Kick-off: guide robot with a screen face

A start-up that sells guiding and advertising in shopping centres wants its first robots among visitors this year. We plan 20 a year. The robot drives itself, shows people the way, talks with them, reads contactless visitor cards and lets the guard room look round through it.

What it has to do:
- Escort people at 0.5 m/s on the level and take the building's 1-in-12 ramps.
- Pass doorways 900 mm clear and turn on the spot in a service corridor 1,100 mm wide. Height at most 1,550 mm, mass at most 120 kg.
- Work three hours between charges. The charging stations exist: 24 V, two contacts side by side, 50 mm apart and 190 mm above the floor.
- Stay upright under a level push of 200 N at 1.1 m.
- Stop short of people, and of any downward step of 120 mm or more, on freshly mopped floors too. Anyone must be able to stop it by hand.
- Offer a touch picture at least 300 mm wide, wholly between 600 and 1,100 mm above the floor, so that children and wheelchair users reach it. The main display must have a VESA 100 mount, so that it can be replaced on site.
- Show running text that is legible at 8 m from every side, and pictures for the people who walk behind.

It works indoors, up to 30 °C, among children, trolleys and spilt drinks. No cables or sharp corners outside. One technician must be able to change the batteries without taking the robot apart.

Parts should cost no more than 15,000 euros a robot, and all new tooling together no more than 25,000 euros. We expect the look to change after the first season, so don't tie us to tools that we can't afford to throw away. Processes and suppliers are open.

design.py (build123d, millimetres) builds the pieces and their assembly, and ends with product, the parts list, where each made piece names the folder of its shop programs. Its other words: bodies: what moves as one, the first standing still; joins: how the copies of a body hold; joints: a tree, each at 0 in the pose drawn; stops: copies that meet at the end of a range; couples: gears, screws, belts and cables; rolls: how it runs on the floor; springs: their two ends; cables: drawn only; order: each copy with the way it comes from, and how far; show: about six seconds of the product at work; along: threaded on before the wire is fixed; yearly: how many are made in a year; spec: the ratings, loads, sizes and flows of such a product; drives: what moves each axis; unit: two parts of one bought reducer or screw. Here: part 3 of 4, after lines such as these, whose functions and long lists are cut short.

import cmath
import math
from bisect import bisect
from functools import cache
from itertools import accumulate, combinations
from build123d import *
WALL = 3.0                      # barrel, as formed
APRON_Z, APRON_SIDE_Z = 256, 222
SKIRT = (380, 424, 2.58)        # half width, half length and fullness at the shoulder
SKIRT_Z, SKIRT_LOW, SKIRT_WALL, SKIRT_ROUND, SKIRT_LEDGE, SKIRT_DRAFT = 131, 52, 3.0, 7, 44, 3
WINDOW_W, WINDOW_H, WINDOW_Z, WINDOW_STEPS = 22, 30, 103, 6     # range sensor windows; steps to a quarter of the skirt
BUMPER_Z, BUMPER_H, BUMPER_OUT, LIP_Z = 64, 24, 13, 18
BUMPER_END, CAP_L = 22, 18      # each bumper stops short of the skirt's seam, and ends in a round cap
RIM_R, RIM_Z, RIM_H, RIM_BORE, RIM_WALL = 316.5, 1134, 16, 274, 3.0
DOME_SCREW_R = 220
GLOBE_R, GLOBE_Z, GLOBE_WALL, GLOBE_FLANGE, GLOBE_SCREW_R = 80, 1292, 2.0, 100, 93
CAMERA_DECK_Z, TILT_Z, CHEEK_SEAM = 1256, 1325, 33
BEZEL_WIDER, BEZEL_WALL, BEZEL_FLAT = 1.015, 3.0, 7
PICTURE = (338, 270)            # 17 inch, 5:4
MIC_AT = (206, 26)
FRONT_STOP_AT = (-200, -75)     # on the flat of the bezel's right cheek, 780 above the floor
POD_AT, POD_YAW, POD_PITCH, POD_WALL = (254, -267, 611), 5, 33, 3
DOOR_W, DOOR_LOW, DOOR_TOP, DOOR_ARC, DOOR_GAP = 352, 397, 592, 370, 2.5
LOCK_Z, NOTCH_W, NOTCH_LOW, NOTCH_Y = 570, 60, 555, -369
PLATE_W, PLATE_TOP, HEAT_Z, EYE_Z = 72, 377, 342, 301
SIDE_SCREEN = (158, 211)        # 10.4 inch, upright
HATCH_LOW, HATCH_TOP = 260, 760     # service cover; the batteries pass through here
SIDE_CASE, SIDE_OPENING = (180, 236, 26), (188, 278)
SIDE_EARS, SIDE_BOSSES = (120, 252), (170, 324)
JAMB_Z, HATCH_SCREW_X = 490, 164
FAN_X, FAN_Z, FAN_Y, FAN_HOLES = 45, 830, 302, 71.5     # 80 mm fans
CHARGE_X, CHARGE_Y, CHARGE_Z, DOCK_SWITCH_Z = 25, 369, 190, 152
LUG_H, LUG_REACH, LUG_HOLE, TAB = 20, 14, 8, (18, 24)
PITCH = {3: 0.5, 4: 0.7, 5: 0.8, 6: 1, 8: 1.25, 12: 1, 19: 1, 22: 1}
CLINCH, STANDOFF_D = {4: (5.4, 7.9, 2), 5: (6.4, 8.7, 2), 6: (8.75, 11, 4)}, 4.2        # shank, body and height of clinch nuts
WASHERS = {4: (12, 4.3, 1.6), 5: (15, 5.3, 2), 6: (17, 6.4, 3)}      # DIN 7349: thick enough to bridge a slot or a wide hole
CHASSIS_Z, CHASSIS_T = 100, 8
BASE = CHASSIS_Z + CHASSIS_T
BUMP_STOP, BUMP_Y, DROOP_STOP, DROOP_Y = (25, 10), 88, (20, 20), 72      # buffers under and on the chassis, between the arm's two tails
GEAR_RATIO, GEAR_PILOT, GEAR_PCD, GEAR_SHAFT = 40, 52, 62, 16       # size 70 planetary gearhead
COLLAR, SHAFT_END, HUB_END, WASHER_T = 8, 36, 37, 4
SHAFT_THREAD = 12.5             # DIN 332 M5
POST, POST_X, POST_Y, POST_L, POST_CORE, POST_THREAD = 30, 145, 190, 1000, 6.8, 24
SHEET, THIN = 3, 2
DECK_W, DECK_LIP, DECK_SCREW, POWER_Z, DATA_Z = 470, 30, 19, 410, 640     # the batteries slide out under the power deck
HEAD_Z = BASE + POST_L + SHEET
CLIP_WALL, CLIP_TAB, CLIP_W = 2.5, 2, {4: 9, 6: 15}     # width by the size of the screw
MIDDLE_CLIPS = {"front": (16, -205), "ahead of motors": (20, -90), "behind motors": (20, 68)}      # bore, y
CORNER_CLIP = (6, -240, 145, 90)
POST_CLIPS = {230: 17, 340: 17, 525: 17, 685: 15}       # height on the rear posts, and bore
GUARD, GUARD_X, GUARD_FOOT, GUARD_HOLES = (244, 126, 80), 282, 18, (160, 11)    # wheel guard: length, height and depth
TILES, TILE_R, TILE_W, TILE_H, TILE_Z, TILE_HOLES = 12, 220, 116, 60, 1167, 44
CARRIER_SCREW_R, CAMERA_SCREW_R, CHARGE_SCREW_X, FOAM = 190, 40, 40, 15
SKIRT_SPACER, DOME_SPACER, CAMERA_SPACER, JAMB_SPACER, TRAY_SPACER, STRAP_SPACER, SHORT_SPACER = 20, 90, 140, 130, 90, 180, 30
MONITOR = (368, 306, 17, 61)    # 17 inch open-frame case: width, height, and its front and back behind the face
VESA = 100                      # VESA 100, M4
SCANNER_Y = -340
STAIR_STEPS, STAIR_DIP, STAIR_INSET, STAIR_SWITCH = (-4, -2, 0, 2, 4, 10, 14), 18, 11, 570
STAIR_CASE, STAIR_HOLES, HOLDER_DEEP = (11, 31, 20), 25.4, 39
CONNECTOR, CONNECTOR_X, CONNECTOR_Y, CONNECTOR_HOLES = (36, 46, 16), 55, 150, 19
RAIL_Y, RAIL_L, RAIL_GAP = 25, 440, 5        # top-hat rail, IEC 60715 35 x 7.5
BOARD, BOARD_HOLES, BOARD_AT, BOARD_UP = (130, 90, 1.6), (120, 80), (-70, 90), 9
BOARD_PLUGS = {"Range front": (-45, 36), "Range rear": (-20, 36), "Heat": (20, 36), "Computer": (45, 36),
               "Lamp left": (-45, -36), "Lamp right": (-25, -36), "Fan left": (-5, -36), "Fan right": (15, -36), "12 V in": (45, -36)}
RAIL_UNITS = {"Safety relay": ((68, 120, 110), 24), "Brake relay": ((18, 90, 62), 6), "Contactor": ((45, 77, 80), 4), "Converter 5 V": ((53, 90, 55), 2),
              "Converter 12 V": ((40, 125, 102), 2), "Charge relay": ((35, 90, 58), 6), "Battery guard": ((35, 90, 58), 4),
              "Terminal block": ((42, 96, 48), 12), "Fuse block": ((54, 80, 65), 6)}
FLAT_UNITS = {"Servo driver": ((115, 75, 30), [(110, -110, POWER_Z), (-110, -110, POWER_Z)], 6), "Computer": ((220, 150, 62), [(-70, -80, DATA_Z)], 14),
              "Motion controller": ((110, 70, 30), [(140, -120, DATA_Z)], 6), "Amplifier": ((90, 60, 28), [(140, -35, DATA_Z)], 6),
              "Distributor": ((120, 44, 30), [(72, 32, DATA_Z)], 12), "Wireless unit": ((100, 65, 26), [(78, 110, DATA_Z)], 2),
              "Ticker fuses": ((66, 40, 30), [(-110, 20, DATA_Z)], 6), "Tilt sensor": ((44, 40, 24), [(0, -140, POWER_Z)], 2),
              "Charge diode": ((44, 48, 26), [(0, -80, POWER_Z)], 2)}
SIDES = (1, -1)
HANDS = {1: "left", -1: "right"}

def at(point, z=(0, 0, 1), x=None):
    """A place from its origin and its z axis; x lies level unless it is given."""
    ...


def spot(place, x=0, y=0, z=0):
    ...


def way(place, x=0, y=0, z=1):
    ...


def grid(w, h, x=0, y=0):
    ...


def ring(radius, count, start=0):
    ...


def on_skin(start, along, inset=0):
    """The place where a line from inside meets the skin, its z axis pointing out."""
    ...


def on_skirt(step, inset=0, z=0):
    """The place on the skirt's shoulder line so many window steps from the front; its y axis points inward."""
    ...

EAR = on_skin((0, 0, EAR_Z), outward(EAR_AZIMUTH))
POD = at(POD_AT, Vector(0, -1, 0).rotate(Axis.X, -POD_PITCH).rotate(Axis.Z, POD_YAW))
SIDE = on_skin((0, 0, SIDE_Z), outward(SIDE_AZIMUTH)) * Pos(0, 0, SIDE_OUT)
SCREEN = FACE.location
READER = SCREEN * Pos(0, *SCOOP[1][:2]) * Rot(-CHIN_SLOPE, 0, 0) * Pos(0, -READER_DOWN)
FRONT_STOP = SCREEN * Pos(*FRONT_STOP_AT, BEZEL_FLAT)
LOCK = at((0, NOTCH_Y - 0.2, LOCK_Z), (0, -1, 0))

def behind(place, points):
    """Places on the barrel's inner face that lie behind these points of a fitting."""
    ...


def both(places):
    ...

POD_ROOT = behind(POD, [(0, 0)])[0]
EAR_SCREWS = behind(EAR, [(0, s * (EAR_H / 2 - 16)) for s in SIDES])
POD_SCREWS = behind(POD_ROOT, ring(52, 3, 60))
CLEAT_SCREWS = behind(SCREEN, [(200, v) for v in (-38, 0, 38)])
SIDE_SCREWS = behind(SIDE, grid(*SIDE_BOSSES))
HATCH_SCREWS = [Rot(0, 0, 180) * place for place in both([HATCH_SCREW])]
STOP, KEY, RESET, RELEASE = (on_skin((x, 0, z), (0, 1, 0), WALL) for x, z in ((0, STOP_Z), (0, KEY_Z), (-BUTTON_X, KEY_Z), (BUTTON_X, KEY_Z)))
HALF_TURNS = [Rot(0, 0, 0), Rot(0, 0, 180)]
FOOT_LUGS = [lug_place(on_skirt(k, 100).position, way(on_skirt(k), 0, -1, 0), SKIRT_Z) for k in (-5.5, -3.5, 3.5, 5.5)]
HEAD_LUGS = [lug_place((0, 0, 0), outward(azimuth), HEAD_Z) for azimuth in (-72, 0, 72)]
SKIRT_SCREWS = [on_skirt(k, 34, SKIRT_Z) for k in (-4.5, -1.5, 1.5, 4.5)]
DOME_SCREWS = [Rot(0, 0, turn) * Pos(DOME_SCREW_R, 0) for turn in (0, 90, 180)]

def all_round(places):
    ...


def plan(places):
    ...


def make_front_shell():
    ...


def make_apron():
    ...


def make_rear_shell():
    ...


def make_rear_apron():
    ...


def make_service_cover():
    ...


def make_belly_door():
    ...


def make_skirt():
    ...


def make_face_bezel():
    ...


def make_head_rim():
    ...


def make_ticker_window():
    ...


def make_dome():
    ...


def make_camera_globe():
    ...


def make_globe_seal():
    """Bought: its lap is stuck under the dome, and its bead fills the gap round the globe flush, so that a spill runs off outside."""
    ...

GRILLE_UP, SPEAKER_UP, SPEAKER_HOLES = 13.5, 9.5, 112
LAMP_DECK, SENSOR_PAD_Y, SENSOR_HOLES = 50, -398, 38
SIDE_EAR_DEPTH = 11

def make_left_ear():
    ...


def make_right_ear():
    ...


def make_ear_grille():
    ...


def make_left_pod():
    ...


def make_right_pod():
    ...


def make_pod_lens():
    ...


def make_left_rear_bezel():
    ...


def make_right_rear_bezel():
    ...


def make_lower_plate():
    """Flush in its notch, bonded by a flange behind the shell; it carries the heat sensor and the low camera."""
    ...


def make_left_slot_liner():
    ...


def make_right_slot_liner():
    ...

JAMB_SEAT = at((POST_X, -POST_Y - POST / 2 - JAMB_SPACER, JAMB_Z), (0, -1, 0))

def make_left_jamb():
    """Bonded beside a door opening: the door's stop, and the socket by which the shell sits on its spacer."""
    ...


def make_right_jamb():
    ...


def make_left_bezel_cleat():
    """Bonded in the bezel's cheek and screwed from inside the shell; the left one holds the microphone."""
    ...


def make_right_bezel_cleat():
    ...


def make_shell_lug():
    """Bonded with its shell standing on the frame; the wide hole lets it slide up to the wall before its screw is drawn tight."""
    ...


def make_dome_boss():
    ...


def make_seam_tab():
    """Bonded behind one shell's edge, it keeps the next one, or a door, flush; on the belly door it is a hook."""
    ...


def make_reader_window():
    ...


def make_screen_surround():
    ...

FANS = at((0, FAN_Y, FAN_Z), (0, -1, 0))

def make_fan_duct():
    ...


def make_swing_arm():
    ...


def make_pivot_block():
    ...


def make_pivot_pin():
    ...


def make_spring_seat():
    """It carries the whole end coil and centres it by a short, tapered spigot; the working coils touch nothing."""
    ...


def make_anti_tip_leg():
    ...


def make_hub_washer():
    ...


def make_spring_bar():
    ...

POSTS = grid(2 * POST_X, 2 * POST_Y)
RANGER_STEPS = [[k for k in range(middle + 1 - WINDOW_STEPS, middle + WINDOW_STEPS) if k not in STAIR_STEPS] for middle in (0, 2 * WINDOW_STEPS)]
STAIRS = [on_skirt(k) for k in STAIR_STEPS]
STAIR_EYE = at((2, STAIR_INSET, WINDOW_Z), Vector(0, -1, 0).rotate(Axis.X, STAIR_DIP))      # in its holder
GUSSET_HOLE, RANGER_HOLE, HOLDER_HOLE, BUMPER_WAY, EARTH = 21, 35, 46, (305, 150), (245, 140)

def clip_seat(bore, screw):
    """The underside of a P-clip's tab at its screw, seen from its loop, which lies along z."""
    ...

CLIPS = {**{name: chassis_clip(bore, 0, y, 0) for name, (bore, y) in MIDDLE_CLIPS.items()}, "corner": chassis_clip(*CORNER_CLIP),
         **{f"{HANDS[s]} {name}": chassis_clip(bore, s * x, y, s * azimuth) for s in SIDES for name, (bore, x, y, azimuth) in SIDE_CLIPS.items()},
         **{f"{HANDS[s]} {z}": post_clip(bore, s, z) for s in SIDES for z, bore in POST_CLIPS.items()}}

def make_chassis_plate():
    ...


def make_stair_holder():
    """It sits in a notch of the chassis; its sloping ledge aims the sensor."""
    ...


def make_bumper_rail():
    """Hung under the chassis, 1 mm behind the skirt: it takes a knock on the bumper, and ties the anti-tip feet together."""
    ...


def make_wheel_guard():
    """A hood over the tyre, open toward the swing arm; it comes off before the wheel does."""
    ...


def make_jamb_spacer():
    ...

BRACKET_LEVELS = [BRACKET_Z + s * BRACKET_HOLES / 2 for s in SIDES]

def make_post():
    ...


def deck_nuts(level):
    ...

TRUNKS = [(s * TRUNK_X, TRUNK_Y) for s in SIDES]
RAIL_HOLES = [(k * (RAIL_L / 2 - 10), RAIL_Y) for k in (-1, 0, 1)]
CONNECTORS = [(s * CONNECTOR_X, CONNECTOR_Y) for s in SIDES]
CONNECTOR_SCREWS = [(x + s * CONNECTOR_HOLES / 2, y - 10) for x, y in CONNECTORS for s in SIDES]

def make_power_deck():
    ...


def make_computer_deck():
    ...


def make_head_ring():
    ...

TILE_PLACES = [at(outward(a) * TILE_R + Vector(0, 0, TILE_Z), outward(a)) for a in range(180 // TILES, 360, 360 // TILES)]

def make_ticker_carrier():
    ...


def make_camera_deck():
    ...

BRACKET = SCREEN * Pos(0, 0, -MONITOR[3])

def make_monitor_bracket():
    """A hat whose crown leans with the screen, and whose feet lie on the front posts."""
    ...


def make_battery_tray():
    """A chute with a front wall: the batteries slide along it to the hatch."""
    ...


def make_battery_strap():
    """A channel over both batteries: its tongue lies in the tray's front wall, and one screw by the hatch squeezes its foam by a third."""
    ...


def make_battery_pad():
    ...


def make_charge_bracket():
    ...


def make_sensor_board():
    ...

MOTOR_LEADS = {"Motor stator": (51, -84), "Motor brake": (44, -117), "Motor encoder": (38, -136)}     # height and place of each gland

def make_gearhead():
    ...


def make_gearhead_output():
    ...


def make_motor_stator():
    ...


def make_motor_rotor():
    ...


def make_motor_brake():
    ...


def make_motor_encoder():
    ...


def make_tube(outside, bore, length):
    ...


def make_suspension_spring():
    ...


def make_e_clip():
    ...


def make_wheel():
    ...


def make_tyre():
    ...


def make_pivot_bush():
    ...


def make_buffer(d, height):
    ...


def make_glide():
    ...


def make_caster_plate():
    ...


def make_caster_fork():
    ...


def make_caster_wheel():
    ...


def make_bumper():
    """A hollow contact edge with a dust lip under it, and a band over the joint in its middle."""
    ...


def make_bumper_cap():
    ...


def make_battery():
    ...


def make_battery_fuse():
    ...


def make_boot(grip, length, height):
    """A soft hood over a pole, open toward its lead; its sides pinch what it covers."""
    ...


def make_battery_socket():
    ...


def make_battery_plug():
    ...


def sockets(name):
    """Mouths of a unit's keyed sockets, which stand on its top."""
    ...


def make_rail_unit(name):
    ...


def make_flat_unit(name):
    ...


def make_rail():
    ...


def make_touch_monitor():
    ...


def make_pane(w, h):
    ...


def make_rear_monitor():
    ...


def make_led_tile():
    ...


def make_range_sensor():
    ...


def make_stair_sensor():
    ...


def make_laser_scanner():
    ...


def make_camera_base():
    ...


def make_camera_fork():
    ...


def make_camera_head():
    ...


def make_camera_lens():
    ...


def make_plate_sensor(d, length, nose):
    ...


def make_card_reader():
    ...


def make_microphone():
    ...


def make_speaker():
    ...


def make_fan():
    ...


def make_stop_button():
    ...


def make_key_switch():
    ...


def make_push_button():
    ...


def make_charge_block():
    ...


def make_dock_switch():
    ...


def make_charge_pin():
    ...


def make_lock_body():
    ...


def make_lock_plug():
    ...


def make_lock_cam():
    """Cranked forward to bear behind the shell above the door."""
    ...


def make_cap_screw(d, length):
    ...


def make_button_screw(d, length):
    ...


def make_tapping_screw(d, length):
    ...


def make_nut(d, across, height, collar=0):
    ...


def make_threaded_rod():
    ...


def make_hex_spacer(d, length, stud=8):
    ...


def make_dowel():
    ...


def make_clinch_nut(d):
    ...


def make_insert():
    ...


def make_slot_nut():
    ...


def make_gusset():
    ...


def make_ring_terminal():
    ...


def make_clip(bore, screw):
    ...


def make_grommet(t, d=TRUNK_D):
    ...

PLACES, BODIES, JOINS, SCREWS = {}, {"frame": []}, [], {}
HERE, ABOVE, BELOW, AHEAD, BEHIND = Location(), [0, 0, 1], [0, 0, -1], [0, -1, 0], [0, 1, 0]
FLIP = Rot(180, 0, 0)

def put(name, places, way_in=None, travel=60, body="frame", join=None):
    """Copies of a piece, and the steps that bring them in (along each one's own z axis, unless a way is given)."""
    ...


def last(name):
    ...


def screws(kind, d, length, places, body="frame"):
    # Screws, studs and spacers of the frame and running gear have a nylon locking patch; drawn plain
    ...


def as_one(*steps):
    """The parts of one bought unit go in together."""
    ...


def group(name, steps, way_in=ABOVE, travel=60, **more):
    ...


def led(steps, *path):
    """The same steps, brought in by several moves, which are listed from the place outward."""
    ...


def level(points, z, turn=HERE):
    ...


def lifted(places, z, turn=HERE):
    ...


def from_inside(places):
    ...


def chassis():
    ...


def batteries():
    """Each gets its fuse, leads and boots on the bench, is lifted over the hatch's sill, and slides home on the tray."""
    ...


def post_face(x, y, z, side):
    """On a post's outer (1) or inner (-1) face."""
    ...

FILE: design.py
def through_posts(posts, levels, side, length=40):
    seats = [post_face(x, y, z, side) for z in levels for x, y in posts]
    return put("Wide washer", seats, travel=10) + screws("Button", 6, length, lifted(seats, WASHERS[6][2]))


def fitted_deck(name, z):
    steps = put(name, Pos(0, 0, z))
    holes = deck_nuts(z)
    steps += put("Clinch nut M4", level(holes + (RAIL_HOLES + CONNECTOR_SCREWS) * (z == POWER_Z), z - SHEET, FLIP), travel=10, join=(last(name), "press"))
    steps += put("Clinch nut M6", lifted([post_face(x, y, z - DECK_SCREW, -1) for x, y in POSTS], SHEET), travel=10, join=(last(name), "press"))
    steps += put("Deck grommet", level(TRUNKS, z), join=(last(name), "snap"))
    if z == POWER_Z:
        steps += put("Rail", Pos(0, RAIL_Y, z)) + screws("Button", 4, 8, level(RAIL_HOLES, z + 1))
        widths = [size[0] for size, _ in RAIL_UNITS.values()]
        for unit, w, end in zip(RAIL_UNITS, widths, accumulate(w + RAIL_GAP for w in widths)):
            steps += put(unit, Pos(end - (w + RAIL_L) / 2, RAIL_Y, z), join=("Rail-1", "snap"))
        steps += put("Battery socket", level(CONNECTORS, z)) + screws("Button", 4, 25, level(CONNECTOR_SCREWS, z + CONNECTOR[2]))
    else:
        corners = grid(*BOARD_HOLES, *BOARD_AT)
        steps += put("Standoff", level(corners, z - SHEET), BELOW, 20, join=(last(name), "press")) + put("Sensor board", Pos(*BOARD_AT, z + BOARD_UP))
        steps += screws("Button", 3, 8, level(corners, z + BOARD_UP + BOARD[2]))
    for unit, (_, places, _) in FLAT_UNITS.items():
        steps += put(unit, [Pos(p) for p in places if p[2] == z])
    return group(name.lower(), steps + screws("Button", 4, 8, level(holes, z + 2)), AHEAD)


def tower():
    """The decks are screwed to the rear posts and the front posts to the decks; the whole then goes onto the chassis."""
    rear, front, levels = POSTS[:2], POSTS[2:], [z - DECK_SCREW for z in (POWER_Z, DATA_Z)]
    steps = put("Post", level(rear, BASE))
    steps += put("Slot nut", [post_face(x, y, BASE + GUSSET_HOLE, 1) for x, y in rear], BELOW)
    for z in POST_CLIPS:
        steps += put("Slot nut", [post_face(x, y, z, -1) for x, y in rear], ABOVE, POST_L)
    steps += fitted_deck("Power deck", POWER_Z) + through_posts(rear, levels[:1], 1) + fitted_deck("Computer deck", DATA_Z) + through_posts(rear, levels[1:], 1)
    steps += put("Post", level(front, BASE), AHEAD) + through_posts(front, levels, 1)
    steps += put("Slot nut", [post_face(x, y, BASE + GUSSET_HOLE, 1) for x, y in front], BELOW)
    steps = group("tower", steps, ABOVE, 300) + screws("Cap", 8, 25, level(POSTS, CHASSIS_Z, FLIP))
    for half in HALF_TURNS:
        feet, away = [half * Pos(s * POST_X, POST_Y + POST / 2, BASE) for s in SIDES], ([0, 0, 120], list(way(half, 0, 300, 0)))
        steps += led(put("Gusset", feet), *away) + screws("Button", 6, 12, [p * Pos(0, GUSSET_HOLE, 4) for p in feet])
        steps += led(screws("Button", 6, 12, [p * at((0, 4, GUSSET_HOLE), BEHIND) for p in feet]), list(way(half, 0, 14, 0)), *away)
    steps += put("Jamb spacer", [post_face(x, y, JAMB_Z, 1) for x, y in POSTS]) + through_posts(POSTS, [JAMB_Z], -1, 45)
    for s in SIDES:
        for z, bore in POST_CLIPS.items():     # a heavy washer bridges the slot under each spacer
            seat, loop = post_face(s * POST_X, POST_Y, z, -1), CLIPS[f"{HANDS[s]} {z}"][2]
            parts = put("Wide washer", seat) + put("Clip spacer", seat * Pos(0, 0, WASHERS[6][2])) + put("Harness clip" if z < DATA_Z else "Upper harness clip", loop)
            steps += led(parts + screws("Button", 6, 10, loop * clip_seat(bore, 6) * Pos(0, 0, CLIP_TAB)), [0, -12, 0], [0, 0, 20], [s * 300, 0, 0])
    feet = lifted([post_face(x, y, z, 1) for z in BRACKET_LEVELS for x, y in front], SHEET)
    screen = put("Monitor bracket", BRACKET) + put("Clinch nut M6", feet, travel=10, join=("Monitor bracket-1", "press"))
    glass = SCREEN * Pos(0, 0, -MONITOR[2])
    screen += as_one(put("Touch monitor", SCREEN), put("Touch glass", glass)) + put("Screen surround", glass, join=("Touch monitor-1", "glue"))
    screen += screws("Button", 4, 8, [BRACKET * p for p in level(grid(VESA, VESA), -SHEET, FLIP)])
    steps += group("screen", screen, AHEAD, 150) + through_posts(front, BRACKET_LEVELS, -1)
    top = put("Head ring", Pos(0, 0, HEAD_Z - SHEET))
    top += put("Clinch nut M5", level(plan(all_round(HEAD_LUGS) + DOME_SCREWS) + ring(CARRIER_SCREW_R, 4), HEAD_Z - SHEET, FLIP), travel=10, join=("Head ring-1", "press"))
    return steps + group("head ring", top) + screws("Cap", 8, 20, level(POSTS, HEAD_Z))


def head():
    pillars = ring(GLOBE_SCREW_R, 3, 90)
    ticker = put("Ticker carrier", Pos(0, 0, HEAD_Z)) + put("Clinch nut M5", level(pillars, HEAD_Z, FLIP), travel=10, join=("Ticker carrier-1", "press"))
    ticker += put("Head grommet", Pos(0, 0, HEAD_Z + THIN), join=("Ticker carrier-1", "snap")) + put("LED tile", TILE_PLACES, ABOVE)
    ticker += screws("Button", 3, 8, [p * Pos(s * TILE_HOLES / 2, 0, -THIN) * FLIP for p in TILE_PLACES for s in SIDES])
    steps = group("ticker", ticker) + screws("Button", 5, 8, level(ring(CARRIER_SCREW_R, 4), HEAD_Z + THIN))
    steps += put("Dome spacer", lifted(DOME_SCREWS, HEAD_Z), travel=110) + put("Camera spacer", level(pillars, HEAD_Z + THIN))
    foot, eye = Pos(0, 0, CAMERA_DECK_Z), Pos(0, 0, TILT_Z)
    camera = put("Camera deck", foot * Pos(0, 0, -SHEET))
    camera += as_one(put("Camera base", foot), put("Camera fork", foot, body="camera fork"), put("Camera head", eye, body="camera head"),
                     put("Camera lens", eye * at((0, -29, 0), AHEAD), ABOVE, body="camera head"))
    camera += screws("Button", 4, 8, level(ring(CAMERA_SCREW_R, 3, 30), CAMERA_DECK_Z - SHEET, FLIP))
    return steps + group("camera", camera) + put("Camera globe", HERE, travel=130) + screws("Button", 5, 12, level(pillars, CAMERA_DECK_Z + GLOBE_WALL))


def tabs(on, spots):
    """Seam tabs where lines (start, direction) meet the barrel's inner face."""
    feet = [[q.position for q in behind(on_skin(start, along, WALL), grid(*TAB))] for start, along in spots]
    places = [at((a + d) / 2, (a - d).cross(b - c)) for a, b, c, d in feet]
    sags = [min((p.inverse() * q).position.Z for q in behind(p, grid(*TAB) + grid(TAB[0], 0)[:2])) for p in places]
    return put("Seam tab", [p * Pos(0, 0, sag) * FLIP for p, sag in zip(places, sags)], travel=20, join=(on, "glue"))


def lugs(on, places):
    return [step for p in places for step in put("Shell lug", p, way(p, 0, 1, 0), 20, join=(on, "glue"))]


def on_washers(length, places):
    """M5 screws whose heads bear on plastic."""
    return put("Wide washer M5", places) + screws("Button", 5, length, lifted(places, WASHERS[5][2]))


def skirts():
    steps, z = [], BUMPER_Z - 1.5
    lean = math.tan(math.radians(SKIRT_DRAFT))
    caps = [at((s * (SKIRT[0] + (SKIRT_Z - z) * lean), -BUMPER_END, z), (s, 0, lean), BEHIND) for s in SIDES]
    for half, side in zip(HALF_TURNS, ("front", "rear")):
        out = way(half, 0, -1, 0)
        parts = put("Skirt", half) + put("Bumper", half, out, 450, join=(last("Skirt"), "glue")) + put("Bumper cap", [half * p for p in caps], -out, join=(last("Bumper"), "glue"))
        steps += group(f"{side} skirt", parts, out, 450)
    return steps + on_washers(12, all_round(SKIRT_SCREWS))


def jambs():
    """They are screwed to the frame first, and the shells are bonded to them there: the frame is the jig for jambs and lugs."""
    steps = []
    for name, hole in zip(("Left jamb", "Right jamb"), HATCH_SCREWS):
        jamb = put(name, HALF_TURNS[1], join=("Rear shell-1", "glue")) + put("Insert", hole * Pos(0, 0, -0.3), join=(last(name), "press"))     # knurled and set hot
        steps += group("rear " + name.lower(), jamb, BEHIND) + put(name, HERE, AHEAD, join=("Front shell-1", "glue"))
    seats = lifted(all_round(both([JAMB_SEAT])), 8)
    return steps + put("Wide washer", seats) + screws("Button", 6, 20, lifted(seats, WASHERS[6][2]))


def rear_shell():
    shell = "Rear shell-1"
    steps = put("Rear shell", HERE)
    steps += tabs(shell, [((0, 3.5, z), (s, 0, 0)) for s in SIDES for z in (300, 640)] + [((0, 0, z), BEHIND) for z in (HATCH_LOW - 2, HATCH_TOP + 2)])
    for name, place in zip(("Left rear bezel", "Right rear bezel"), both([SIDE])):
        screen = put(name, HERE) + as_one(put("Rear monitor", place, -way(place)), put("Rear glass", place * Pos(0, 0, -3.5)))
        screen += screws("Tapping", 2.9, 9.5, [place * p for p in level(grid(*SIDE_EARS), -SIDE_EAR_DEPTH - 2, FLIP)])
        steps += group(name.lower(), screen, way(place), 80)
    steps += from_inside(both(SIDE_SCREWS)) + put("Fan duct", HERE, AHEAD, join=(shell, "glue")) + put("Fan", [FANS * Pos(s * FAN_X, 0) for s in SIDES])
    steps += screws("Tapping", 3.5, 32, [fan * p for fan in PLACES["Fan"] for p in level(grid(FAN_HOLES, FAN_HOLES), 25)])
    for name, place in (("Stop button", STOP), ("Key switch", KEY), ("Reset button", RESET), ("Release button", RELEASE)):
        steps += put(name, place * Pos(0, 0, WALL)) + put("Panel nut", place * Pos(0, 0, -0.35) * FLIP)
    return group("rear shell", steps, BEHIND, 450) + lugs(shell, [HALF_TURNS[1] * p for p in HEAD_LUGS])


def aprons():
    steps = []
    for name, half, seam in zip(("Apron", "Rear apron"), HALF_TURNS, (APRON_Z, APRON_SIDE_Z)):
        out, feet = way(half, 0, -1, 0), [half * p for p in FOOT_LUGS]
        parts = put(name, HERE)
        parts += tabs(last(name), [((x, 0, seam - 2), out) for x in (-210, -90, 90, 210)] + [((0, 110 * out.Y, APRON_SIDE_Z - 2), (s, 0, 0)) for s in SIDES])
        if name == "Apron":
            for liner in ("Left slot liner", "Right slot liner"):
                parts += put(liner, HERE, BEHIND, join=("Apron-1", "glue"))
        steps += group(name.lower(), parts, out, 450) + lugs(last(name), feet) + on_washers(30, lifted(feet, LUG_H))
    return steps

def front_shell():
    shell = "Front shell-1"
    face = put("Face bezel", HERE) + put("Card reader", READER * Pos(0, 0, -BEZEL_WALL), BEHIND, 150, join=("Face bezel-1", "glue"))
    face += put("Reader window", READER * Pos(0, 0, -BEZEL_WALL), join=("Card reader-1", "glue"))
    for name in ("Left bezel cleat", "Right bezel cleat"):
        face += put(name, HERE, -way(SCREEN), 150, join=("Face bezel-1", "glue"))
    face += put("Microphone", SCREEN * Pos(*MIC_AT, BEZEL_FLAT - BEZEL_WALL), -way(SCREEN), 12, join=("Left bezel cleat-1", "glue"))
    face[-1] = {"put": ["Microphone-1"], "path": [list(way(SCREEN, 0, 0, -15)), [-60, 0, 0], [0, 200, 0]]}
    face += put("Stop button", FRONT_STOP) + put("Panel nut", FRONT_STOP * Pos(0, 0, -BEZEL_WALL) * FLIP)
    steps = put("Front shell", HERE) + group("face", face, AHEAD, 200) + from_inside(both(CLEAT_SCREWS))
    steps += tabs(shell, [((s * 115, 0, z), AHEAD) for s in SIDES for z in (DOOR_LOW - 5, DOOR_TOP + 24)])
    for hand, ear, pod in zip(("Left", "Right"), both([EAR]), both([POD])):
        parts = put(f"{hand} ear", HERE) + put("Speaker", ear * Pos(0, 0, SPEAKER_UP))
        parts += screws("Tapping", 2.9, 9.5, [ear * Pos(0, s * SPEAKER_HOLES / 2, SPEAKER_UP + 1) for s in SIDES])
        steps += group(f"{hand} ear", parts + put("Ear grille", ear * Pos(0, 0, GRILLE_UP), join=(f"{hand} ear-1", "glue")), way(ear), 60)
        seat = pod * Pos(0, 0, LAMP_DECK - POD_WALL)
        parts = put(f"{hand} pod", HERE) + put("Pod lens", pod, join=(f"{hand} pod-1", "glue")) + put("Pod lamp", seat, -way(pod), 140)
        parts += screws("Tapping", 2.9, 9.5, [seat * Pos(s * SENSOR_HOLES / 2, 0, -2) * FLIP for s in SIDES])
        steps += group(f"{hand} pod", parts, way(ear), 100)
    plate = put("Lower plate", HERE)
    for name, z in (("Heat sensor", HEAT_Z), ("Low camera", EYE_Z)):
        pad = at((0, SENSOR_PAD_Y, z), AHEAD)
        plate += put(name, pad, BEHIND) + screws("Tapping", 2.9, 9.5, [pad * Pos(s * SENSOR_HOLES / 2, 0, -2) * FLIP for s in SIDES])
    JOINS.append(["Lower plate-1", shell, "glue"])
    steps += from_inside(both(EAR_SCREWS + POD_SCREWS)) + group("lower plate", plate, BEHIND, 60)
    # The shell passes over the monitor's corners a little raised, and is lowered before it goes home
    return led(group("front shell", steps), [0, -15, 0], [0, 0, 8], [0, -450, 0]) + lugs(shell, HEAD_LUGS)


def covers():
    steps = put("Head rim", HERE, travel=280) + screws("Button", 5, 30, level(plan(all_round(HEAD_LUGS)), RIM_Z)) + put("Ticker window", HERE, travel=260)
    dome = put("Dome", HERE) + put("Dome boss", [p * Pos(-DOME_SCREW_R, 0) for p in DOME_SCREWS], BELOW, join=("Dome-1", "glue"))
    dome += put("Globe seal", HERE, BELOW, 100, join=("Dome-1", "glue"))
    wells = lifted(DOME_SCREWS, HEAD_Z + DOME_SPACER + 5)
    steps += group("dome", dome, ABOVE, 200) + put("Sealing washer", wells) + screws("Cap", 5, 12, lifted(wells, 1))
    door = put("Belly door", HERE) + tabs("Belly door-1", [((s * x, 0, DOOR_LOW + 2), AHEAD) for s in SIDES for x in (62, 88)])
    door += as_one(put("Lock body", LOCK), put("Lock plug", LOCK, body="lock")) + put("Lock body nut", at((0, NOTCH_Y + WALL, LOCK_Z), BEHIND))
    steps += group("belly door", door, (0, -0.6, 0.8), 30, turn={"at": DOOR_HEEL, "axis": [1, 0, 0], "angle": DOOR_TILT})
    seat = LOCK * Pos(0, 0, -18.1) * FLIP
    steps += put("Lock cam", LOCK, BEHIND, 800, "lock") + put("Wide washer M4", seat, body="lock")     # the washer spans the cam's square hole
    steps += screws("Button", 4, 8, seat * Pos(0, 0, WASHERS[4][2]), "lock")
    return steps + put("Service cover", HERE, BEHIND) + screws("Button", 4, 10, lifted(HATCH_SCREWS, WALL))


DOOR_HEEL, DOOR_TILT = [0, -412, DOOR_LOW], 35
CHARGE = at((0, CHARGE_Y, CHARGE_Z), BEHIND)
ORDER = chassis() + tower() + head() + skirts() + aprons() + jambs() + rear_shell() + front_shell() + batteries() + covers()


# ---------------------------------------------------------------- harness
# An end is (bay, points from its socket to the open middle of that bay); a height of None is the height at which the lead crosses the bay.
# In the base an end goes from clip to clip, by their names, to the foot of a rear post. An Axis is a point that the lead passes in that direction.
BAYS = {"base": BASE, "power": 575, "data": 742}
# Plugs, and the 200 mm service loop at each shell, are left off
LEADS, TAKEN = [], {}


def take(what):
    TAKEN[what] = TAKEN.get(what, -1) + 1
    return TAKEN[what]


def lead(d, colour, points, moving=("frame", 0)):
    """moving: the body of its first points, and how many."""
    LEADS.append((d, colour, points, moving))


def wire(d, colour, start, end, trunk=1, moving=("frame", 0)):
    """A lead between two ends; from bay to bay it takes the clips of the left trunk (0), which carries most of the power, or of the right one (1)."""
    heights = {bay: BAYS[bay] + 5 * (take(bay) % 5) for bay in (start[0], end[0])}
    first, second = ([(*p[:2], heights[bay]) if isinstance(p, tuple) and p[2] is None else p for p in points] for bay, points in (start, end))
    a, b = heights[start[0]], heights[end[0]]
    clips = [f"{HANDS[SIDES[trunk]]} {z}" for z in sorted(POST_CLIPS, reverse=a > b) if min(a, b) < z < max(a, b)]
    rise = [*[(clips[0], a)] * (start[0] != "base"), *clips, (clips[-1], b)] if clips else []
    lead(d, colour, first + rise + second[::-1], moving)


@cache
def lanes(clip):
    """Where each lead lies in a clip: side by side, they fill its bore."""
    bore, _, place = CLIPS[clip]
    sizes = {k: d for k, (d, _, points, _) in enumerate(LEADS) if clip in (p for p in points if isinstance(p, str))}
    spots = {k: cmath.rect(bore / 2 * math.sqrt((n + 0.5) / len(sizes)), 2.4 * n) for n, k in enumerate(sizes)}
    for _ in range(300):
        for i, j in combinations(sizes, 2):
            apart = spots[i] - spots[j]
            push = apart * max((sizes[i] + sizes[j]) / 2 / abs(apart) - 1, 0) / 2
            spots[i], spots[j] = spots[i] + push, spots[j] - push
        spots = {k: p * min(1, (bore - sizes[k]) / 2 / abs(p)) for k, p in spots.items()}
    return {k: spot(place, p.real, p.imag) for k, p in spots.items()}


def stations(number):
    """A lead's points, each with its direction, or with None at a corner."""
    out = []
    for p in LEADS[number][2]:
        if isinstance(p, Axis):
            out.append((p.position, p.direction))
        elif isinstance(p, str):
            _, screw, place = CLIPS[p]
            middle = lanes(p)[number]
            along = way(place) * math.copysign(1, way(place).dot(middle - out[-1][0]))
            out += [(middle - along * (s * CLIP_W[screw] / 2), along) for s in SIDES]
        elif isinstance(p, tuple) and p[0] in CLIPS:     # plumb over or under its lane
            out.append((Vector(*tuple(lanes(p[0])[number])[:2], p[1]), None))
        else:
            out.append((Vector(p), None))
    return out


def cable(number):
    """A lead with its corners bent to four diameters or more."""
    d, colour, _, (body, riding) = LEADS[number]
    points, ways = zip(*stations(number))
    through = [(points[0], ways[0] or (points[1] - points[0]).normalized())]
    for k, (a, b, c) in enumerate(zip(points, points[1:], points[2:])):
        u, v = (b - a).normalized(), (c - b).normalized()
        reach = min(max(6 * d, 24), (b - a).length * (0.49 if k else 0.9), (c - b).length * (0.49 if k < len(points) - 3 else 0.9))
        through += [(b, ways[k + 1])] if ways[k + 1] else [(b - u * reach, u), (b + v * reach, v)]
    through.append((points[-1], (points[-1] - points[-2]).normalized()))
    return {"d": d, "finish": colour + " rubber", "through": [[body if k < riding else "frame", [round(x, 2) for x in p], [round(x, 3) for x in u]] for k, (p, u) in enumerate(through)]}


def loom(s, first="front"):
    """The clips from this one on, round the front post and down the middle of the chassis to the rear post on that side."""
    names = ["flank", "cross", *MIDDLE_CLIPS, "side"]
    return [name if name in MIDDLE_CLIPS else f"{HANDS[s]} {name}" for name in names[names.index(first):]]


def rear_loom(s):
    return [f"{HANDS[s]} rear", f"{HANDS[s]} side"]


def plug(name, k=None, copy=0):
    p = spot(PLACES[name][copy], *sockets(name)[take((name, copy)) if k is None else k])
    return "power" if p.Z < DATA_Z else "data", [p, (p.X, p.Y, None)]


def board_plug(name, pin=0):
    p = spot(PLACES["Sensor board"][0] * Pos(pin, 0), *BOARD_PLUGS[name], BOARD[2])
    return "data", [p, (p.X, p.Y, None)]


def back_of(place, x, y, depth, out, *more, bay="data"):
    return bay, [spot(place, x, y, -depth), spot(place, x, y, -depth - out), *more]


def panel_device(place, x, out, y=0):
    bend = spot(place, x, y, WALL - 42 - out)
    return back_of(place, x, y, 42 - WALL, out, (bend.X, bend.Y - 30, None))


def battery_harness():
    z, poles = POWER_Z + CONNECTOR[2] / 2, []
    for k, (x, y) in enumerate(CONNECTORS):
        back, front = y + CONNECTOR[1] / 2 + 32, y - CONNECTOR[1] / 2
        for s, colour, p in zip(SIDES, ("red", "black"), (spot(PLACES["Battery fuse"][k], 0, 30, 18), spot(PLACES["Ring terminal"][k + 1], 21, 0, 3))):
            past = [p + Vector(0, 35), (s * 45, 110, p.Z), (s * 45, 260, p.Z)] if k == 0 else [(p.X, 290, p.Z)]
            lead(6, colour, [p, *past, (x + 8 * s, past[-1][1], z), (x + 8 * s, back, z)])
            poles.append([(x + 8 * s, front, z), (x + 8 * s, front - 28, z), (x + 8 * s, front - 28, None)])
    wire(6, "red", ("power", poles[0]), plug("Fuse block", 1))
    lead(6, "blue", poles[1][:2] + poles[2][1::-1])
    wire(6, "black", ("power", poles[3]), plug("Terminal block"))


def power_harness():
    wire(4, "red", plug("Fuse block", 2), panel_device(KEY, -4, 90), 0)
    wire(4, "red", panel_device(KEY, 4, 90), plug("Battery guard", 1), 0)
    wire(4, "red", plug("Battery guard", 0), plug("Terminal block"))
    wire(3, "black", plug("Battery guard", 3), plug("Terminal block"))
    wire(3, "grey", plug("Battery guard", 2), plug("Computer", 13))
    wire(5, "red", plug("Fuse block", 0), plug("Contactor", 1))
    for k, s in enumerate(SIDES):
        wire(5, "red", plug("Contactor", 2 * k), plug("Servo driver", 0, k))
        wire(5, "black", plug("Terminal block"), plug("Servo driver", 2, k))
        wire(4, "grey", plug("Motion controller"), plug("Servo driver", 4, k), k)
        # From the motor's glands, screened flexing leads loop forward over the arm's pivot and back into the loom's clip
        ends = [(6, "orange", plug("Servo driver", 1, k)), (3, "yellow", plug("Brake relay")), (4, "green", plug("Servo driver", 5, k))]
        for j, ((top, z), (d, colour, end)) in enumerate(zip(MOTOR_LEADS.values(), ends)):
            gland = Axis(spot(PLACES["Motor stator"][k], top, 0, z), way(PLACES["Motor stator"][k], 1, 0, 0))
            x = gland.position.X
            loop = [gland, Axis((x, -95, 138 - 3 * j), AHEAD), Axis((x / 2, 15 * j - 158, 138 - j), (-s, 0, 0))]
            wire(d, colour, ("base", loop + loom(s, "ahead of motors")), end, k, (f"{HANDS[s]} arm", 2))
        pin = [*(spot(CHARGE, -s * x, 0, 12) for x in (50, 80)), (s * 80, 355, 140), (s * 45, 300, BASE + 8)]
        wire(4, ("red", "black")[k], ("base", pin + rear_loom(s)), plug("Charge relay", 2 * k + 1), k)
    earth = PLACES["Ring terminal"][0]
    wire(5, "green", ("base", [Axis(spot(earth, 21, 0, 3), way(earth, 1, 0, 0))]), plug("Terminal block"), 0)
    wire(3, "grey", ("base", [Axis(spot(PLACES["Dock switch"][0], 0, 0, -25), AHEAD), *rear_loom(1)]), plug("Charge relay", 5), 0)
    wire(4, "red", plug("Charge relay", 0), plug("Charge diode", 1))
    wire(4, "red", plug("Charge diode", 0), plug("Fuse block", 3))
    wire(4, "black", plug("Charge relay", 2), plug("Terminal block"))
    for name in ("Converter 12 V", "Converter 5 V", "Safety relay"):
        wire(6, "brown", plug("Terminal block"), plug(name))
    wire(6, "brown", plug("Converter 12 V"), plug("Distributor"), 0)
    wire(6, "brown", plug("Converter 5 V"), plug("Ticker fuses"), 0)
    for tile in TILE_PLACES[1::3]:
        x, y, z = spot(tile, -8, 21, 15 - TILE_R)
        wire(5, "brown", back_of(tile, -25, 21, 4, 60, (x, y, z), (x, y, None)), plug("Ticker fuses"))


def stop_harness():
    for end in (plug("Contactor", 3), plug("Servo driver", 3, 0), plug("Servo driver", 3, 1), plug("Brake relay"), plug("Motion controller"), plug("Tilt sensor"), plug("Charge relay", 4),
                panel_device(STOP, 4, 125), panel_device(STOP, -4, 125), panel_device(RESET, 0, 90), panel_device(RELEASE, 0, 90), scanner_lead(2)):
        wire(4, "yellow", end, plug("Safety relay"))
    for k, (half, clips) in enumerate(zip(HALF_TURNS, (loom(1, "flank"), ["corner"]))):
        x, y, _ = spot(half, BUMPER_WAY[0], -BUMPER_WAY[1])
        wire(3, "yellow", ("base", [spot(half * on_skirt(4.5), 0, 3.5, 40), (x, y, 40), (x, y, BASE + 30), *clips]), plug("Safety relay"), k)
    for step, place in zip(STAIR_STEPS, STAIRS):
        s = -1 if place.position.X < -1 else 1
        inward = [(2, 58)] if step else [(2, 46), (50, 46), (50, 130)]     # the middle one's lead passes the scanner
        run = [spot(place * STAIR_EYE, 0, 10, -STAIR_CASE[2]), *(spot(place, x, y, BASE + 12) for x, y in inward)]
        clips = rear_loom(s) if step > WINDOW_STEPS else loom(s, ("front", "cross", "flank")[abs(step) // 2])
        wire(4, "yellow", ("base", run + clips), plug("Safety relay"), int(s < 0))
    wire(3, "red", plug("Fuse block", 4), panel_device(RELEASE, -6, 90), 0)
    wire(3, "red", panel_device(RELEASE, 6, 90), plug("Brake relay"), 0)
    wire(3, "black", plug("Brake relay"), plug("Terminal block"))


def scanner_lead(k):
    return "base", [Axis((10 * (1 - k), SCANNER_Y + 25, 124), BEHIND), *loom(-1)]


def plate_lead(name, x, out):
    """From the lower plate, down behind the scanner's slot."""
    mouth = spot(PLACES[name][0], 0, 0, -14)
    return "base", [mouth, mouth + Vector(0, out), Axis((x, mouth.Y + out, 180), BELOW), *loom(1)]


def signal_harness():
    for name in ("Computer", "Motion controller", "Amplifier", "Wireless unit"):
        wire(4, "brown", plug("Distributor"), plug(name))
        if name != "Computer":
            wire(4, "grey", plug("Computer"), plug(name))
    wire(4, "brown", plug("Distributor"), board_plug("12 V in"))
    wire(4, "grey", plug("Computer"), board_plug("Computer"))
    for s, source, colour in ((1, "Distributor", "brown"), (-1, "Computer", "grey")):
        wire(5, colour, back_of(SCREEN, 30 * s, -95, MONITOR[3] + 5, 40, (30 * s, -195, None)), plug(source))
        for j, place in zip(SIDES, both([SIDE])):
            wire(5, colour, back_of(place, 30 * s, -40, SIDE_CASE[2] + 7.5, 110, (j * 120, 70 + 12 * s, None)), plug(source))
        wire(4, colour, ("data", [(5 * s, 0, CAMERA_DECK_Z), (5 * s, 0, None)]), plug(source))
        wire(4, colour, scanner_lead(int(s < 0)), plug(source))
    wire(4, "grey", back_of(TILE_PLACES[3], 25, 21, 4, 80, (10, 8, TILE_Z + 21), (10, 8, None)), plug("Computer"))
    wire(3, "grey", back_of(READER, 0, -8, BEZEL_WALL + 13, 11, (0, -300, 664), (0, -205, None)), plug("Computer"))
    wire(3, "grey", plate_lead("Low camera", 3, 100), plug("Computer"), 0)
    wire(3, "grey", back_of(PLACES["Microphone"][0], 0, 0, 10, 24, spot(SCREEN, 171, MIC_AT[1], -62), spot(SCREEN, 171, MIC_AT[1], -230), (171, -110, None)), plug("Amplifier"))
    wire(3, "white", plate_lead("Heat sensor", -3, 108), board_plug("Heat"), 0)
    for k, s in enumerate(SIDES):
        wire(3, "white", back_of(PLACES["Speaker"][k], 0, 0, 20, 50, (s * 200, -130, None)), plug("Amplifier"))
        for pin, colour in ((-1, "red"), (1, "black")):
            x, root = s * 195 + pin, both([POD_ROOT])[k]
            wire(1.5, colour, back_of(PLACES["Pod lamp"][k], pin, 0, 14, 25, spot(root, pin, 0, 14), spot(root, pin, 0, -20), (x, -192, 610), (x, -192, None), (x, -60, None)), board_plug(f"Lamp {HANDS[s]}", pin))
        wire(3, "white", back_of(PLACES["Fan"][k] * FLIP, 0, 39, 25, 40, (s * FAN_X, 170, None)), board_plug(f"Fan {HANDS[s]}"))
    # The range sensors of each half hang on a bus of their own, which dips under the stair sensors
    for k, (steps, name) in enumerate(zip(RANGER_STEPS, ("Range front", "Range rear"))):
        first = on_skirt(steps[-k])
        past = [(-GUARD_X - 10, CORNER_CLIP[2] - 8, 114), "corner"] if k else loom(-1, "flank")
        wire(3, "white", ("base", [spot(first, 0, 24.8, 118), spot(first, 0, 55, 118), *past]), board_plug(name))
        for a, b in zip(steps, steps[1:]):
            dip = [spot(on_skirt(a + 1), x, 10, 79) for x in (-40, 40) if b - a > 1]
            lead(3, "white", [*(spot(on_skirt(a), x, 10, 90) for x in (12, 35)), *dip, *(spot(on_skirt(b), x, 10, 90) for x in (-35, -12))])
    tiles = TILE_PLACES[4:] + TILE_PLACES[:4]
    for a, b in zip(tiles, tiles[1:]):
        lead(3, "grey", [spot(a, 25, 21, -4), spot(a, 25, 21, -30), spot(b, -25, 21, -30), spot(b, -25, 21, -4)])


def front_stop_harness():
    """Each contact of the front stop button lies in series with one of the rear button's."""
    for pin in (4, -4):
        x = pin - 173       # between the front post and the edge of the shell's opening
        wire(4, "yellow", panel_device(STOP, -pin, 160, 6), back_of(FRONT_STOP, pin, 0, 42, 20, spot(SCREEN, x, FRONT_STOP_AT[1], -75), (x, -110, None)))


battery_harness()
power_harness()
stop_harness()
signal_harness()
front_stop_harness()


def copies(name, piece):
    return [place * piece for place in PLACES[name]]


if __name__ == "__main__":
    assembly = Compound(children=[
        *copies("Chassis plate", make_chassis_plate()),  # Chassis plate
        *copies("Droop stop", make_buffer(*DROOP_STOP)),  # Droop stop
        *copies("Swing arm", make_swing_arm()),  # Swing arm
        *copies("Pivot bush", make_pivot_bush()),  # Pivot bush
        *copies("Gearhead", make_gearhead()),  # Gearhead
        *copies("Gearhead output", make_gearhead_output()),  # Gearhead output
        *copies("Motor stator", make_motor_stator()),  # Motor stator
        *copies("Motor rotor", make_motor_rotor()),  # Motor rotor
        *copies("Motor brake", make_motor_brake()),  # Motor brake
        *copies("Motor encoder", make_motor_encoder()),  # Motor encoder
        *copies("Cap screw M5x16", make_cap_screw(5, 16)),  # Cap screw M5x16
        *copies("Pivot block", make_pivot_block()),  # Pivot block
        *copies("Dowel", make_dowel()),  # Dowel
        *copies("Pivot pin", make_pivot_pin()),  # Pivot pin
        *copies("E-clip", make_e_clip()),  # E-clip
        *copies("Wheel", make_wheel()),  # Wheel
        *copies("Tyre", make_tyre()),  # Tyre
        *copies("Hub washer", make_hub_washer()),  # Hub washer
        *copies("Wedge lock washer", make_tube(9, 5.4, 1.8)),  # Wedge lock washer
        *copies("Cap screw M8x20", make_cap_screw(8, 20)),  # Cap screw M8x20
        *copies("Threaded rod", make_threaded_rod()),  # Threaded rod
        *copies("Nut", make_nut(8, 13, 6.8)),  # Nut
        *copies("Bump stop", make_buffer(*BUMP_STOP)),  # Bump stop
        *copies("Spring seat", make_spring_seat()),  # Spring seat
        *copies("Suspension spring", make_suspension_spring()),  # Suspension spring
        *copies("Spring bar", make_spring_bar()),  # Spring bar
        *copies("Lock nut", make_nut(8, 13, 6.8, 2.4)),  # Lock nut
        *copies("Caster plate", make_caster_plate()),  # Caster plate
        *copies("Caster fork", make_caster_fork()),  # Caster fork
        *copies("Caster wheel", make_caster_wheel()),  # Caster wheel
        *copies("Button screw M6x10", make_button_screw(6, 10)),  # Button screw M6x10
        *copies("Stair sensor", make_stair_sensor()),  # Stair sensor
        *copies("Stair holder", make_stair_holder()),  # Stair holder
        *copies("Tapping screw 2.9x19", make_tapping_screw(2.9, 19)),  # Tapping screw 2.9x19
        *copies("Button screw M3x8", make_button_screw(3, 8)),  # Button screw M3x8
        *copies("Laser scanner", make_laser_scanner()),  # Laser scanner
        *copies("Button screw M3x12", make_button_screw(3, 12)),  # Button screw M3x12
        *copies("Range sensor", make_range_sensor()),  # Range sensor
        *copies("Button screw M4x12", make_button_screw(4, 12)),  # Button screw M4x12
        *copies("Skirt spacer", make_hex_spacer(5, SKIRT_SPACER)),  # Skirt spacer
        *copies("Chassis grommet", make_grommet(CHASSIS_T, 16)),  # Chassis grommet
        *copies("Short spacer", make_hex_spacer(6, SHORT_SPACER)),  # Short spacer
        *copies("Bumper rail", make_bumper_rail()),  # Bumper rail
        *copies("Button screw M6x16", make_button_screw(6, 16)),  # Button screw M6x16
        *copies("Rail sleeve", make_tube(18, 8.4, SHORT_SPACER)),  # Rail sleeve
        *copies("Anti-tip leg", make_anti_tip_leg()),  # Anti-tip leg
        *copies("Cap screw M8x60", make_cap_screw(8, 60)),  # Cap screw M8x60
        *copies("Glide", make_glide()),  # Glide
        *copies("Wheel guard", make_wheel_guard()),  # Wheel guard
        *copies("Lead clip 6", make_clip(6, 4)),  # Lead clip 6
        *copies("Lead clip 7", make_clip(7, 4)),  # Lead clip 7
        *copies("Lead clip 8", make_clip(8, 4)),  # Lead clip 8
        *copies("Lead clip 16", make_clip(16, 4)),  # Lead clip 16
        *copies("Lead clip 20", make_clip(20, 4)),  # Lead clip 20
        *copies("Battery tray", make_battery_tray()),  # Battery tray
        *copies("Tray spacer", make_hex_spacer(6, TRAY_SPACER)),  # Tray spacer
        *copies("Clinch nut M6", make_clinch_nut(6)),  # Clinch nut M6
        *copies("Battery", make_battery()),  # Battery
        *copies("Strap spacer", make_hex_spacer(6, STRAP_SPACER)),  # Strap spacer
        *copies("Battery strap", make_battery_strap()),  # Battery strap
        *copies("Battery pad", make_battery_pad()),  # Battery pad
        *copies("Button screw M6x12", make_button_screw(6, 12)),  # Button screw M6x12
        *copies("Battery fuse", make_battery_fuse()),  # Battery fuse
        *copies("Ring terminal", make_ring_terminal()),  # Ring terminal
        *copies("Fuse boot", make_boot(20.6, 45, 29)),  # Fuse boot
        *copies("Pole boot", make_boot(15.6, 32, 13)),  # Pole boot
        *copies("Battery socket", make_battery_socket()),  # Battery socket
        *copies("Battery plug", make_battery_plug()),  # Battery plug
        *copies("Button screw M4x25", make_button_screw(4, 25)),  # Button screw M4x25
        *copies("Charge bracket", make_charge_bracket()),  # Charge bracket
        *copies("Charge block", make_charge_block()),  # Charge block
        *copies("Charge pin", make_charge_pin()),  # Charge pin
        *copies("Dock switch", make_dock_switch()),  # Dock switch
        *copies("Switch nut", make_nut(12, 18, 6)),  # Switch nut
        *copies("Post", make_post()),  # Post
        *copies("Button screw M6x40", make_button_screw(6, 40)),  # Button screw M6x40
        *copies("Cap screw M8x25", make_cap_screw(8, 25)),  # Cap screw M8x25
        *copies("Slot nut", make_slot_nut()),  # Slot nut
        *copies("Gusset", make_gusset()),  # Gusset
        *copies("Jamb spacer", make_jamb_spacer()),  # Jamb spacer
        *copies("Button screw M6x45", make_button_screw(6, 45)),  # Button screw M6x45
        *copies("Power deck", make_power_deck()),  # Power deck
        *copies("Clinch nut M4", make_clinch_nut(4)),  # Clinch nut M4
        *copies("Deck grommet", make_grommet(SHEET)),  # Deck grommet
        *copies("Rail", make_rail()),  # Rail
        *copies("Button screw M4x8", make_button_screw(4, 8)),  # Button screw M4x8
        *copies("Safety relay", make_rail_unit("Safety relay")),  # Safety relay
        *copies("Brake relay", make_rail_unit("Brake relay")),  # Brake relay
        *copies("Contactor", make_rail_unit("Contactor")),  # Contactor
        *copies("Converter 5 V", make_rail_unit("Converter 5 V")),  # Converter 5 V
        *copies("Converter 12 V", make_rail_unit("Converter 12 V")),  # Converter 12 V
        *copies("Charge relay", make_rail_unit("Charge relay")),  # Charge relay
        *copies("Battery guard", make_rail_unit("Battery guard")),  # Battery guard
        *copies("Terminal block", make_rail_unit("Terminal block")),  # Terminal block
        *copies("Fuse block", make_rail_unit("Fuse block")),  # Fuse block
        *copies("Servo driver", make_flat_unit("Servo driver")),  # Servo driver
        *copies("Tilt sensor", make_flat_unit("Tilt sensor")),  # Tilt sensor
        *copies("Charge diode", make_flat_unit("Charge diode")),  # Charge diode
        *copies("Computer deck", make_computer_deck()),  # Computer deck
        *copies("Standoff", make_tube(STANDOFF_D, 3, SHEET + BOARD_UP)),  # Standoff
        *copies("Sensor board", make_sensor_board()),  # Sensor board
        *copies("Computer", make_flat_unit("Computer")),  # Computer
        *copies("Motion controller", make_flat_unit("Motion controller")),  # Motion controller
        *copies("Amplifier", make_flat_unit("Amplifier")),  # Amplifier
        *copies("Distributor", make_flat_unit("Distributor")),  # Distributor
        *copies("Ticker fuses", make_flat_unit("Ticker fuses")),  # Ticker fuses
        *copies("Wireless unit", make_flat_unit("Wireless unit")),  # Wireless unit
        *copies("Clip spacer", make_hex_spacer(6, SHORT_SPACER, 10)),  # Clip spacer
        *copies("Harness clip", make_clip(17, 6)),  # Harness clip
        *copies("Upper harness clip", make_clip(15, 6)),  # Upper harness clip
        *copies("Monitor bracket", make_monitor_bracket()),  # Monitor bracket
        *copies("Touch monitor", make_touch_monitor()),  # Touch monitor
        *copies("Touch glass", make_pane(*PICTURE)),  # Touch glass
        *copies("Screen surround", make_screen_surround()),  # Screen surround
        *copies("Head ring", make_head_ring()),  # Head ring
        *copies("Clinch nut M5", make_clinch_nut(5)),  # Clinch nut M5
        *copies("Ticker carrier", make_ticker_carrier()),  # Ticker carrier
        *copies("Head grommet", make_grommet(THIN)),  # Head grommet
        *copies("LED tile", make_led_tile()),  # LED tile
        *copies("Button screw M5x8", make_button_screw(5, 8)),  # Button screw M5x8
        *copies("Dome spacer", make_hex_spacer(5, DOME_SPACER)),  # Dome spacer
        *copies("Camera spacer", make_hex_spacer(5, CAMERA_SPACER)),  # Camera spacer
        *copies("Camera deck", make_camera_deck()),  # Camera deck
        *copies("Camera base", make_camera_base()),  # Camera base
        *copies("Camera fork", make_camera_fork()),  # Camera fork
        *copies("Camera head", make_camera_head()),  # Camera head
        *copies("Camera lens", make_camera_lens()),  # Camera lens
        *copies("Camera globe", make_camera_globe()),  # Camera globe
        *copies("Button screw M5x12", make_button_screw(5, 12)),  # Button screw M5x12
        *copies("Skirt", make_skirt()),  # Skirt
        *copies("Bumper", make_bumper()),  # Bumper
        *copies("Bumper cap", make_bumper_cap()),  # Bumper cap
        *copies("Wide washer M5", make_tube(*WASHERS[5])),  # Wide washer M5
        *copies("Rear shell", make_rear_shell()),  # Rear shell
        *copies("Shell lug", make_shell_lug()),  # Shell lug
        *copies("Seam tab", make_seam_tab()),  # Seam tab
        *copies("Left jamb", make_left_jamb()),  # Left jamb
        *copies("Insert", make_insert()),  # Insert
        *copies("Right jamb", make_right_jamb()),  # Right jamb
        *copies("Left rear bezel", make_left_rear_bezel()),  # Left rear bezel
        *copies("Rear monitor", make_rear_monitor()),  # Rear monitor
        *copies("Rear glass", make_pane(SIDE_SCREEN[0] - 4, SIDE_SCREEN[1] - 4)),  # Rear glass
        *copies("Tapping screw 2.9x9.5", make_tapping_screw(2.9, 9.5)),  # Tapping screw 2.9x9.5
        *copies("Right rear bezel", make_right_rear_bezel()),  # Right rear bezel
        *copies("Tapping screw 3.5x13", make_tapping_screw(3.5, 13)),  # Tapping screw 3.5x13
        *copies("Fan duct", make_fan_duct()),  # Fan duct
        *copies("Fan", make_fan()),  # Fan
        *copies("Tapping screw 3.5x32", make_tapping_screw(3.5, 32)),  # Tapping screw 3.5x32
        *copies("Stop button", make_stop_button()),  # Stop button
        *copies("Key switch", make_key_switch()),  # Key switch
        *copies("Reset button", make_push_button()),  # Reset button
        *copies("Release button", make_key_switch()),  # Release button
        *copies("Panel nut", make_nut(22, 26, 5)),  # Panel nut
        *copies("Button screw M5x30", make_button_screw(5, 30)),  # Button screw M5x30
        *copies("Apron", make_apron()),  # Apron
        *copies("Rear apron", make_rear_apron()),  # Rear apron
        *copies("Left slot liner", make_left_slot_liner()),  # Left slot liner
        *copies("Right slot liner", make_right_slot_liner()),  # Right slot liner
        *copies("Face bezel", make_face_bezel()),  # Face bezel
        *copies("Card reader", make_card_reader()),  # Card reader
        *copies("Reader window", make_reader_window()),  # Reader window
        *copies("Left bezel cleat", make_left_bezel_cleat()),  # Left bezel cleat
        *copies("Right bezel cleat", make_right_bezel_cleat()),  # Right bezel cleat
        *copies("Microphone", make_microphone()),  # Microphone
        *copies("Front shell", make_front_shell()),  # Front shell
        *copies("Left ear", make_left_ear()),  # Left ear
        *copies("Speaker", make_speaker()),  # Speaker
        *copies("Ear grille", make_ear_grille()),  # Ear grille
        *copies("Left pod", make_left_pod()),  # Left pod
        *copies("Pod lens", make_pod_lens()),  # Pod lens
        *copies("Pod lamp", make_plate_sensor(22, 14, 9)),  # Pod lamp
        *copies("Right ear", make_right_ear()),  # Right ear
        *copies("Right pod", make_right_pod()),  # Right pod
        *copies("Lower plate", make_lower_plate()),  # Lower plate
        *copies("Heat sensor", make_plate_sensor(22, 27, 9)),  # Heat sensor
        *copies("Low camera", make_plate_sensor(17, 28, 2)),  # Low camera
        *copies("Wide washer", make_tube(*WASHERS[6])),  # Wide washer
        *copies("Button screw M6x20", make_button_screw(6, 20)),  # Button screw M6x20
        *copies("Head rim", make_head_rim()),  # Head rim
        *copies("Ticker window", make_ticker_window()),  # Ticker window
        *copies("Dome", make_dome()),  # Dome
        *copies("Dome boss", make_dome_boss()),  # Dome boss
        *copies("Globe seal", make_globe_seal()),  # Globe seal
        *copies("Sealing washer", make_tube(9, 5.3, 1)),  # Sealing washer
        *copies("Cap screw M5x12", make_cap_screw(5, 12)),  # Cap screw M5x12
        *copies("Belly door", make_belly_door()),  # Belly door
        *copies("Lock body", make_lock_body()),  # Lock body
        *copies("Lock plug", make_lock_plug()),  # Lock plug
        *copies("Lock body nut", make_nut(19, 22, 3)),  # Lock body nut
        *copies("Lock cam", make_lock_cam()),  # Lock cam
        *copies("Wide washer M4", make_tube(*WASHERS[4])),  # Wide washer M4
        *copies("Service cover", make_service_cover()),  # Service cover
        *copies("Button screw M4x10", make_button_screw(4, 10)),  # Button screw M4x10
    ])

BLUE, CREAM, DARK = "#17478f paint", "#ecdcab paint", "#17171a plastic"
GEARMOTOR = "planetary gearbox servo motor 24 V 150 W 3000 rpm, 40:1, output bearings for 1000 N radial, with 0.3 N m spring brake and 500-line encoder"
DRIVE_WHEEL = "drive wheel 200 x 45, polyurethane tread cast onto an iron centre, offset hub 16 H7 with DIN 6885 keyway"
CASTER = "swivel castor 75 mm, polyurethane tread, double ball race, 80 kg"
CAMERA = "pan-tilt network camera 12 V 6 W with geared stepper motors"
TOUCH, LCD = "17 inch open-frame touch monitor 12 V 30 W", "10.4 inch open-frame monitor 12 V 8 W"
CAM_LOCK, CONTACTS = "cam lock 19 mm, quarter turn, with detent", "sprung charging contact block, two poles, 30 V 15 A"


def made(material, finish, *names):
    return {name: {"folder": name.lower().replace(" ", "_").replace("-", "_"), "material": material, "finish": finish} for name in names}


def bought(what, grams, finish=DARK, threads=(), **more):
    return {"bought": what, "grams": grams, "finish": finish, **({"threads": list(threads)} if threads else {}), **more}


def thread(d, low, high, points=((0, 0),), male=False):
    return [{"male": male, "d": d, "pitch": PITCH[d], "from": [x, y, low], "to": [x, y, high]} for x, y in points]


def hex_spacer(d, length, grams, stud=8):
    return bought(f"hexagon standoff M{d} x {length}, male-female, stud {stud}", grams, "zinc steel", thread(d, 0, -stud, male=True) + thread(d, length, length - 12), material="steel")


def p_clip(bore, screw, grams):
    return bought(f"rubber-lined P-clip DIN 3016, {bore} x {CLIP_W[screw]}", grams, "zinc steel", material="steel")


def hinge(name, on, moves, point, axis, **more):
    return {"name": name, "type": "hinge", "on": on, "moves": moves, "at": list(point), "axis": axis, **more}


ACROSS = [1, 0, 0]
DRIVES = [(k, s, HANDS[s]) for k, s in enumerate(SIDES, 1)]

product = {
    "name": "Guide robot with screen face",
    "yearly": 20,
    "pieces": {
        **made("ABS", BLUE, "Front shell", "Rear shell", "Apron", "Rear apron", "Service cover", "Skirt", "Head rim"),
        **made("ABS", CREAM, "Face bezel", "Belly door", "Dome"),
        **made("ABS", "black plastic", "Seam tab"),
        **made("acrylic", "#24160f plastic", "Ticker window", "Reader window"),
        **made("acrylic", "clear", "Camera globe"),
        **made("PA12", CREAM, "Left ear", "Right ear", "Left pod", "Right pod", "Left rear bezel", "Right rear bezel"),
        **made("PA12", BLUE, "Lower plate", "Left slot liner", "Right slot liner"),
        **made("PA12", "dark grey plastic", "Left jamb", "Right jamb", "Left bezel cleat", "Right bezel cleat", "Shell lug", "Dome boss", "Fan duct"),
        **made("PA12", DARK, "Stair holder"),

        **made("resin", "#e2d3c6 plastic", "Pod lens"),     # opal
        **made("aluminium 5052-H32", "#b9a66f paint", "Ear grille"),
        **made("aluminium 5052-H32", "aluminium", "Power deck", "Computer deck", "Head ring", "Ticker carrier", "Camera deck", "Monitor bracket", "Battery tray", "Battery strap", "Charge bracket", "Wheel guard"),
        **made("aluminium 6061-T6", "aluminium", "Chassis plate", "Bumper rail", "Swing arm", "Pivot block", "Anti-tip leg", "Jamb spacer"),
        **made("aluminium 6063-T6", "aluminium", "Post"),
        **made("steel C45", "blackened steel", "Pivot pin", "Spring seat"),
        **made("mild steel S235", "zinc steel", "Hub washer", "Spring bar"),
        **made("spring steel", "blackened steel", "Suspension spring"),
        **made("foam", "black rubber", "Battery pad", "Screen surround"),
        **made("FR4", "green plastic", "Sensor board"),
        "Gearhead": bought(GEARMOTOR, 1000, "blackened steel", thread(5, 0, -10, ring(GEAR_PCD / 2, 4, 45))),
        "Gearhead output": bought(GEARMOTOR, 600, "steel", thread(5, SHAFT_END, SHAFT_END - SHAFT_THREAD)),
        "Motor stator": bought(GEARMOTOR, 700, "black paint"),
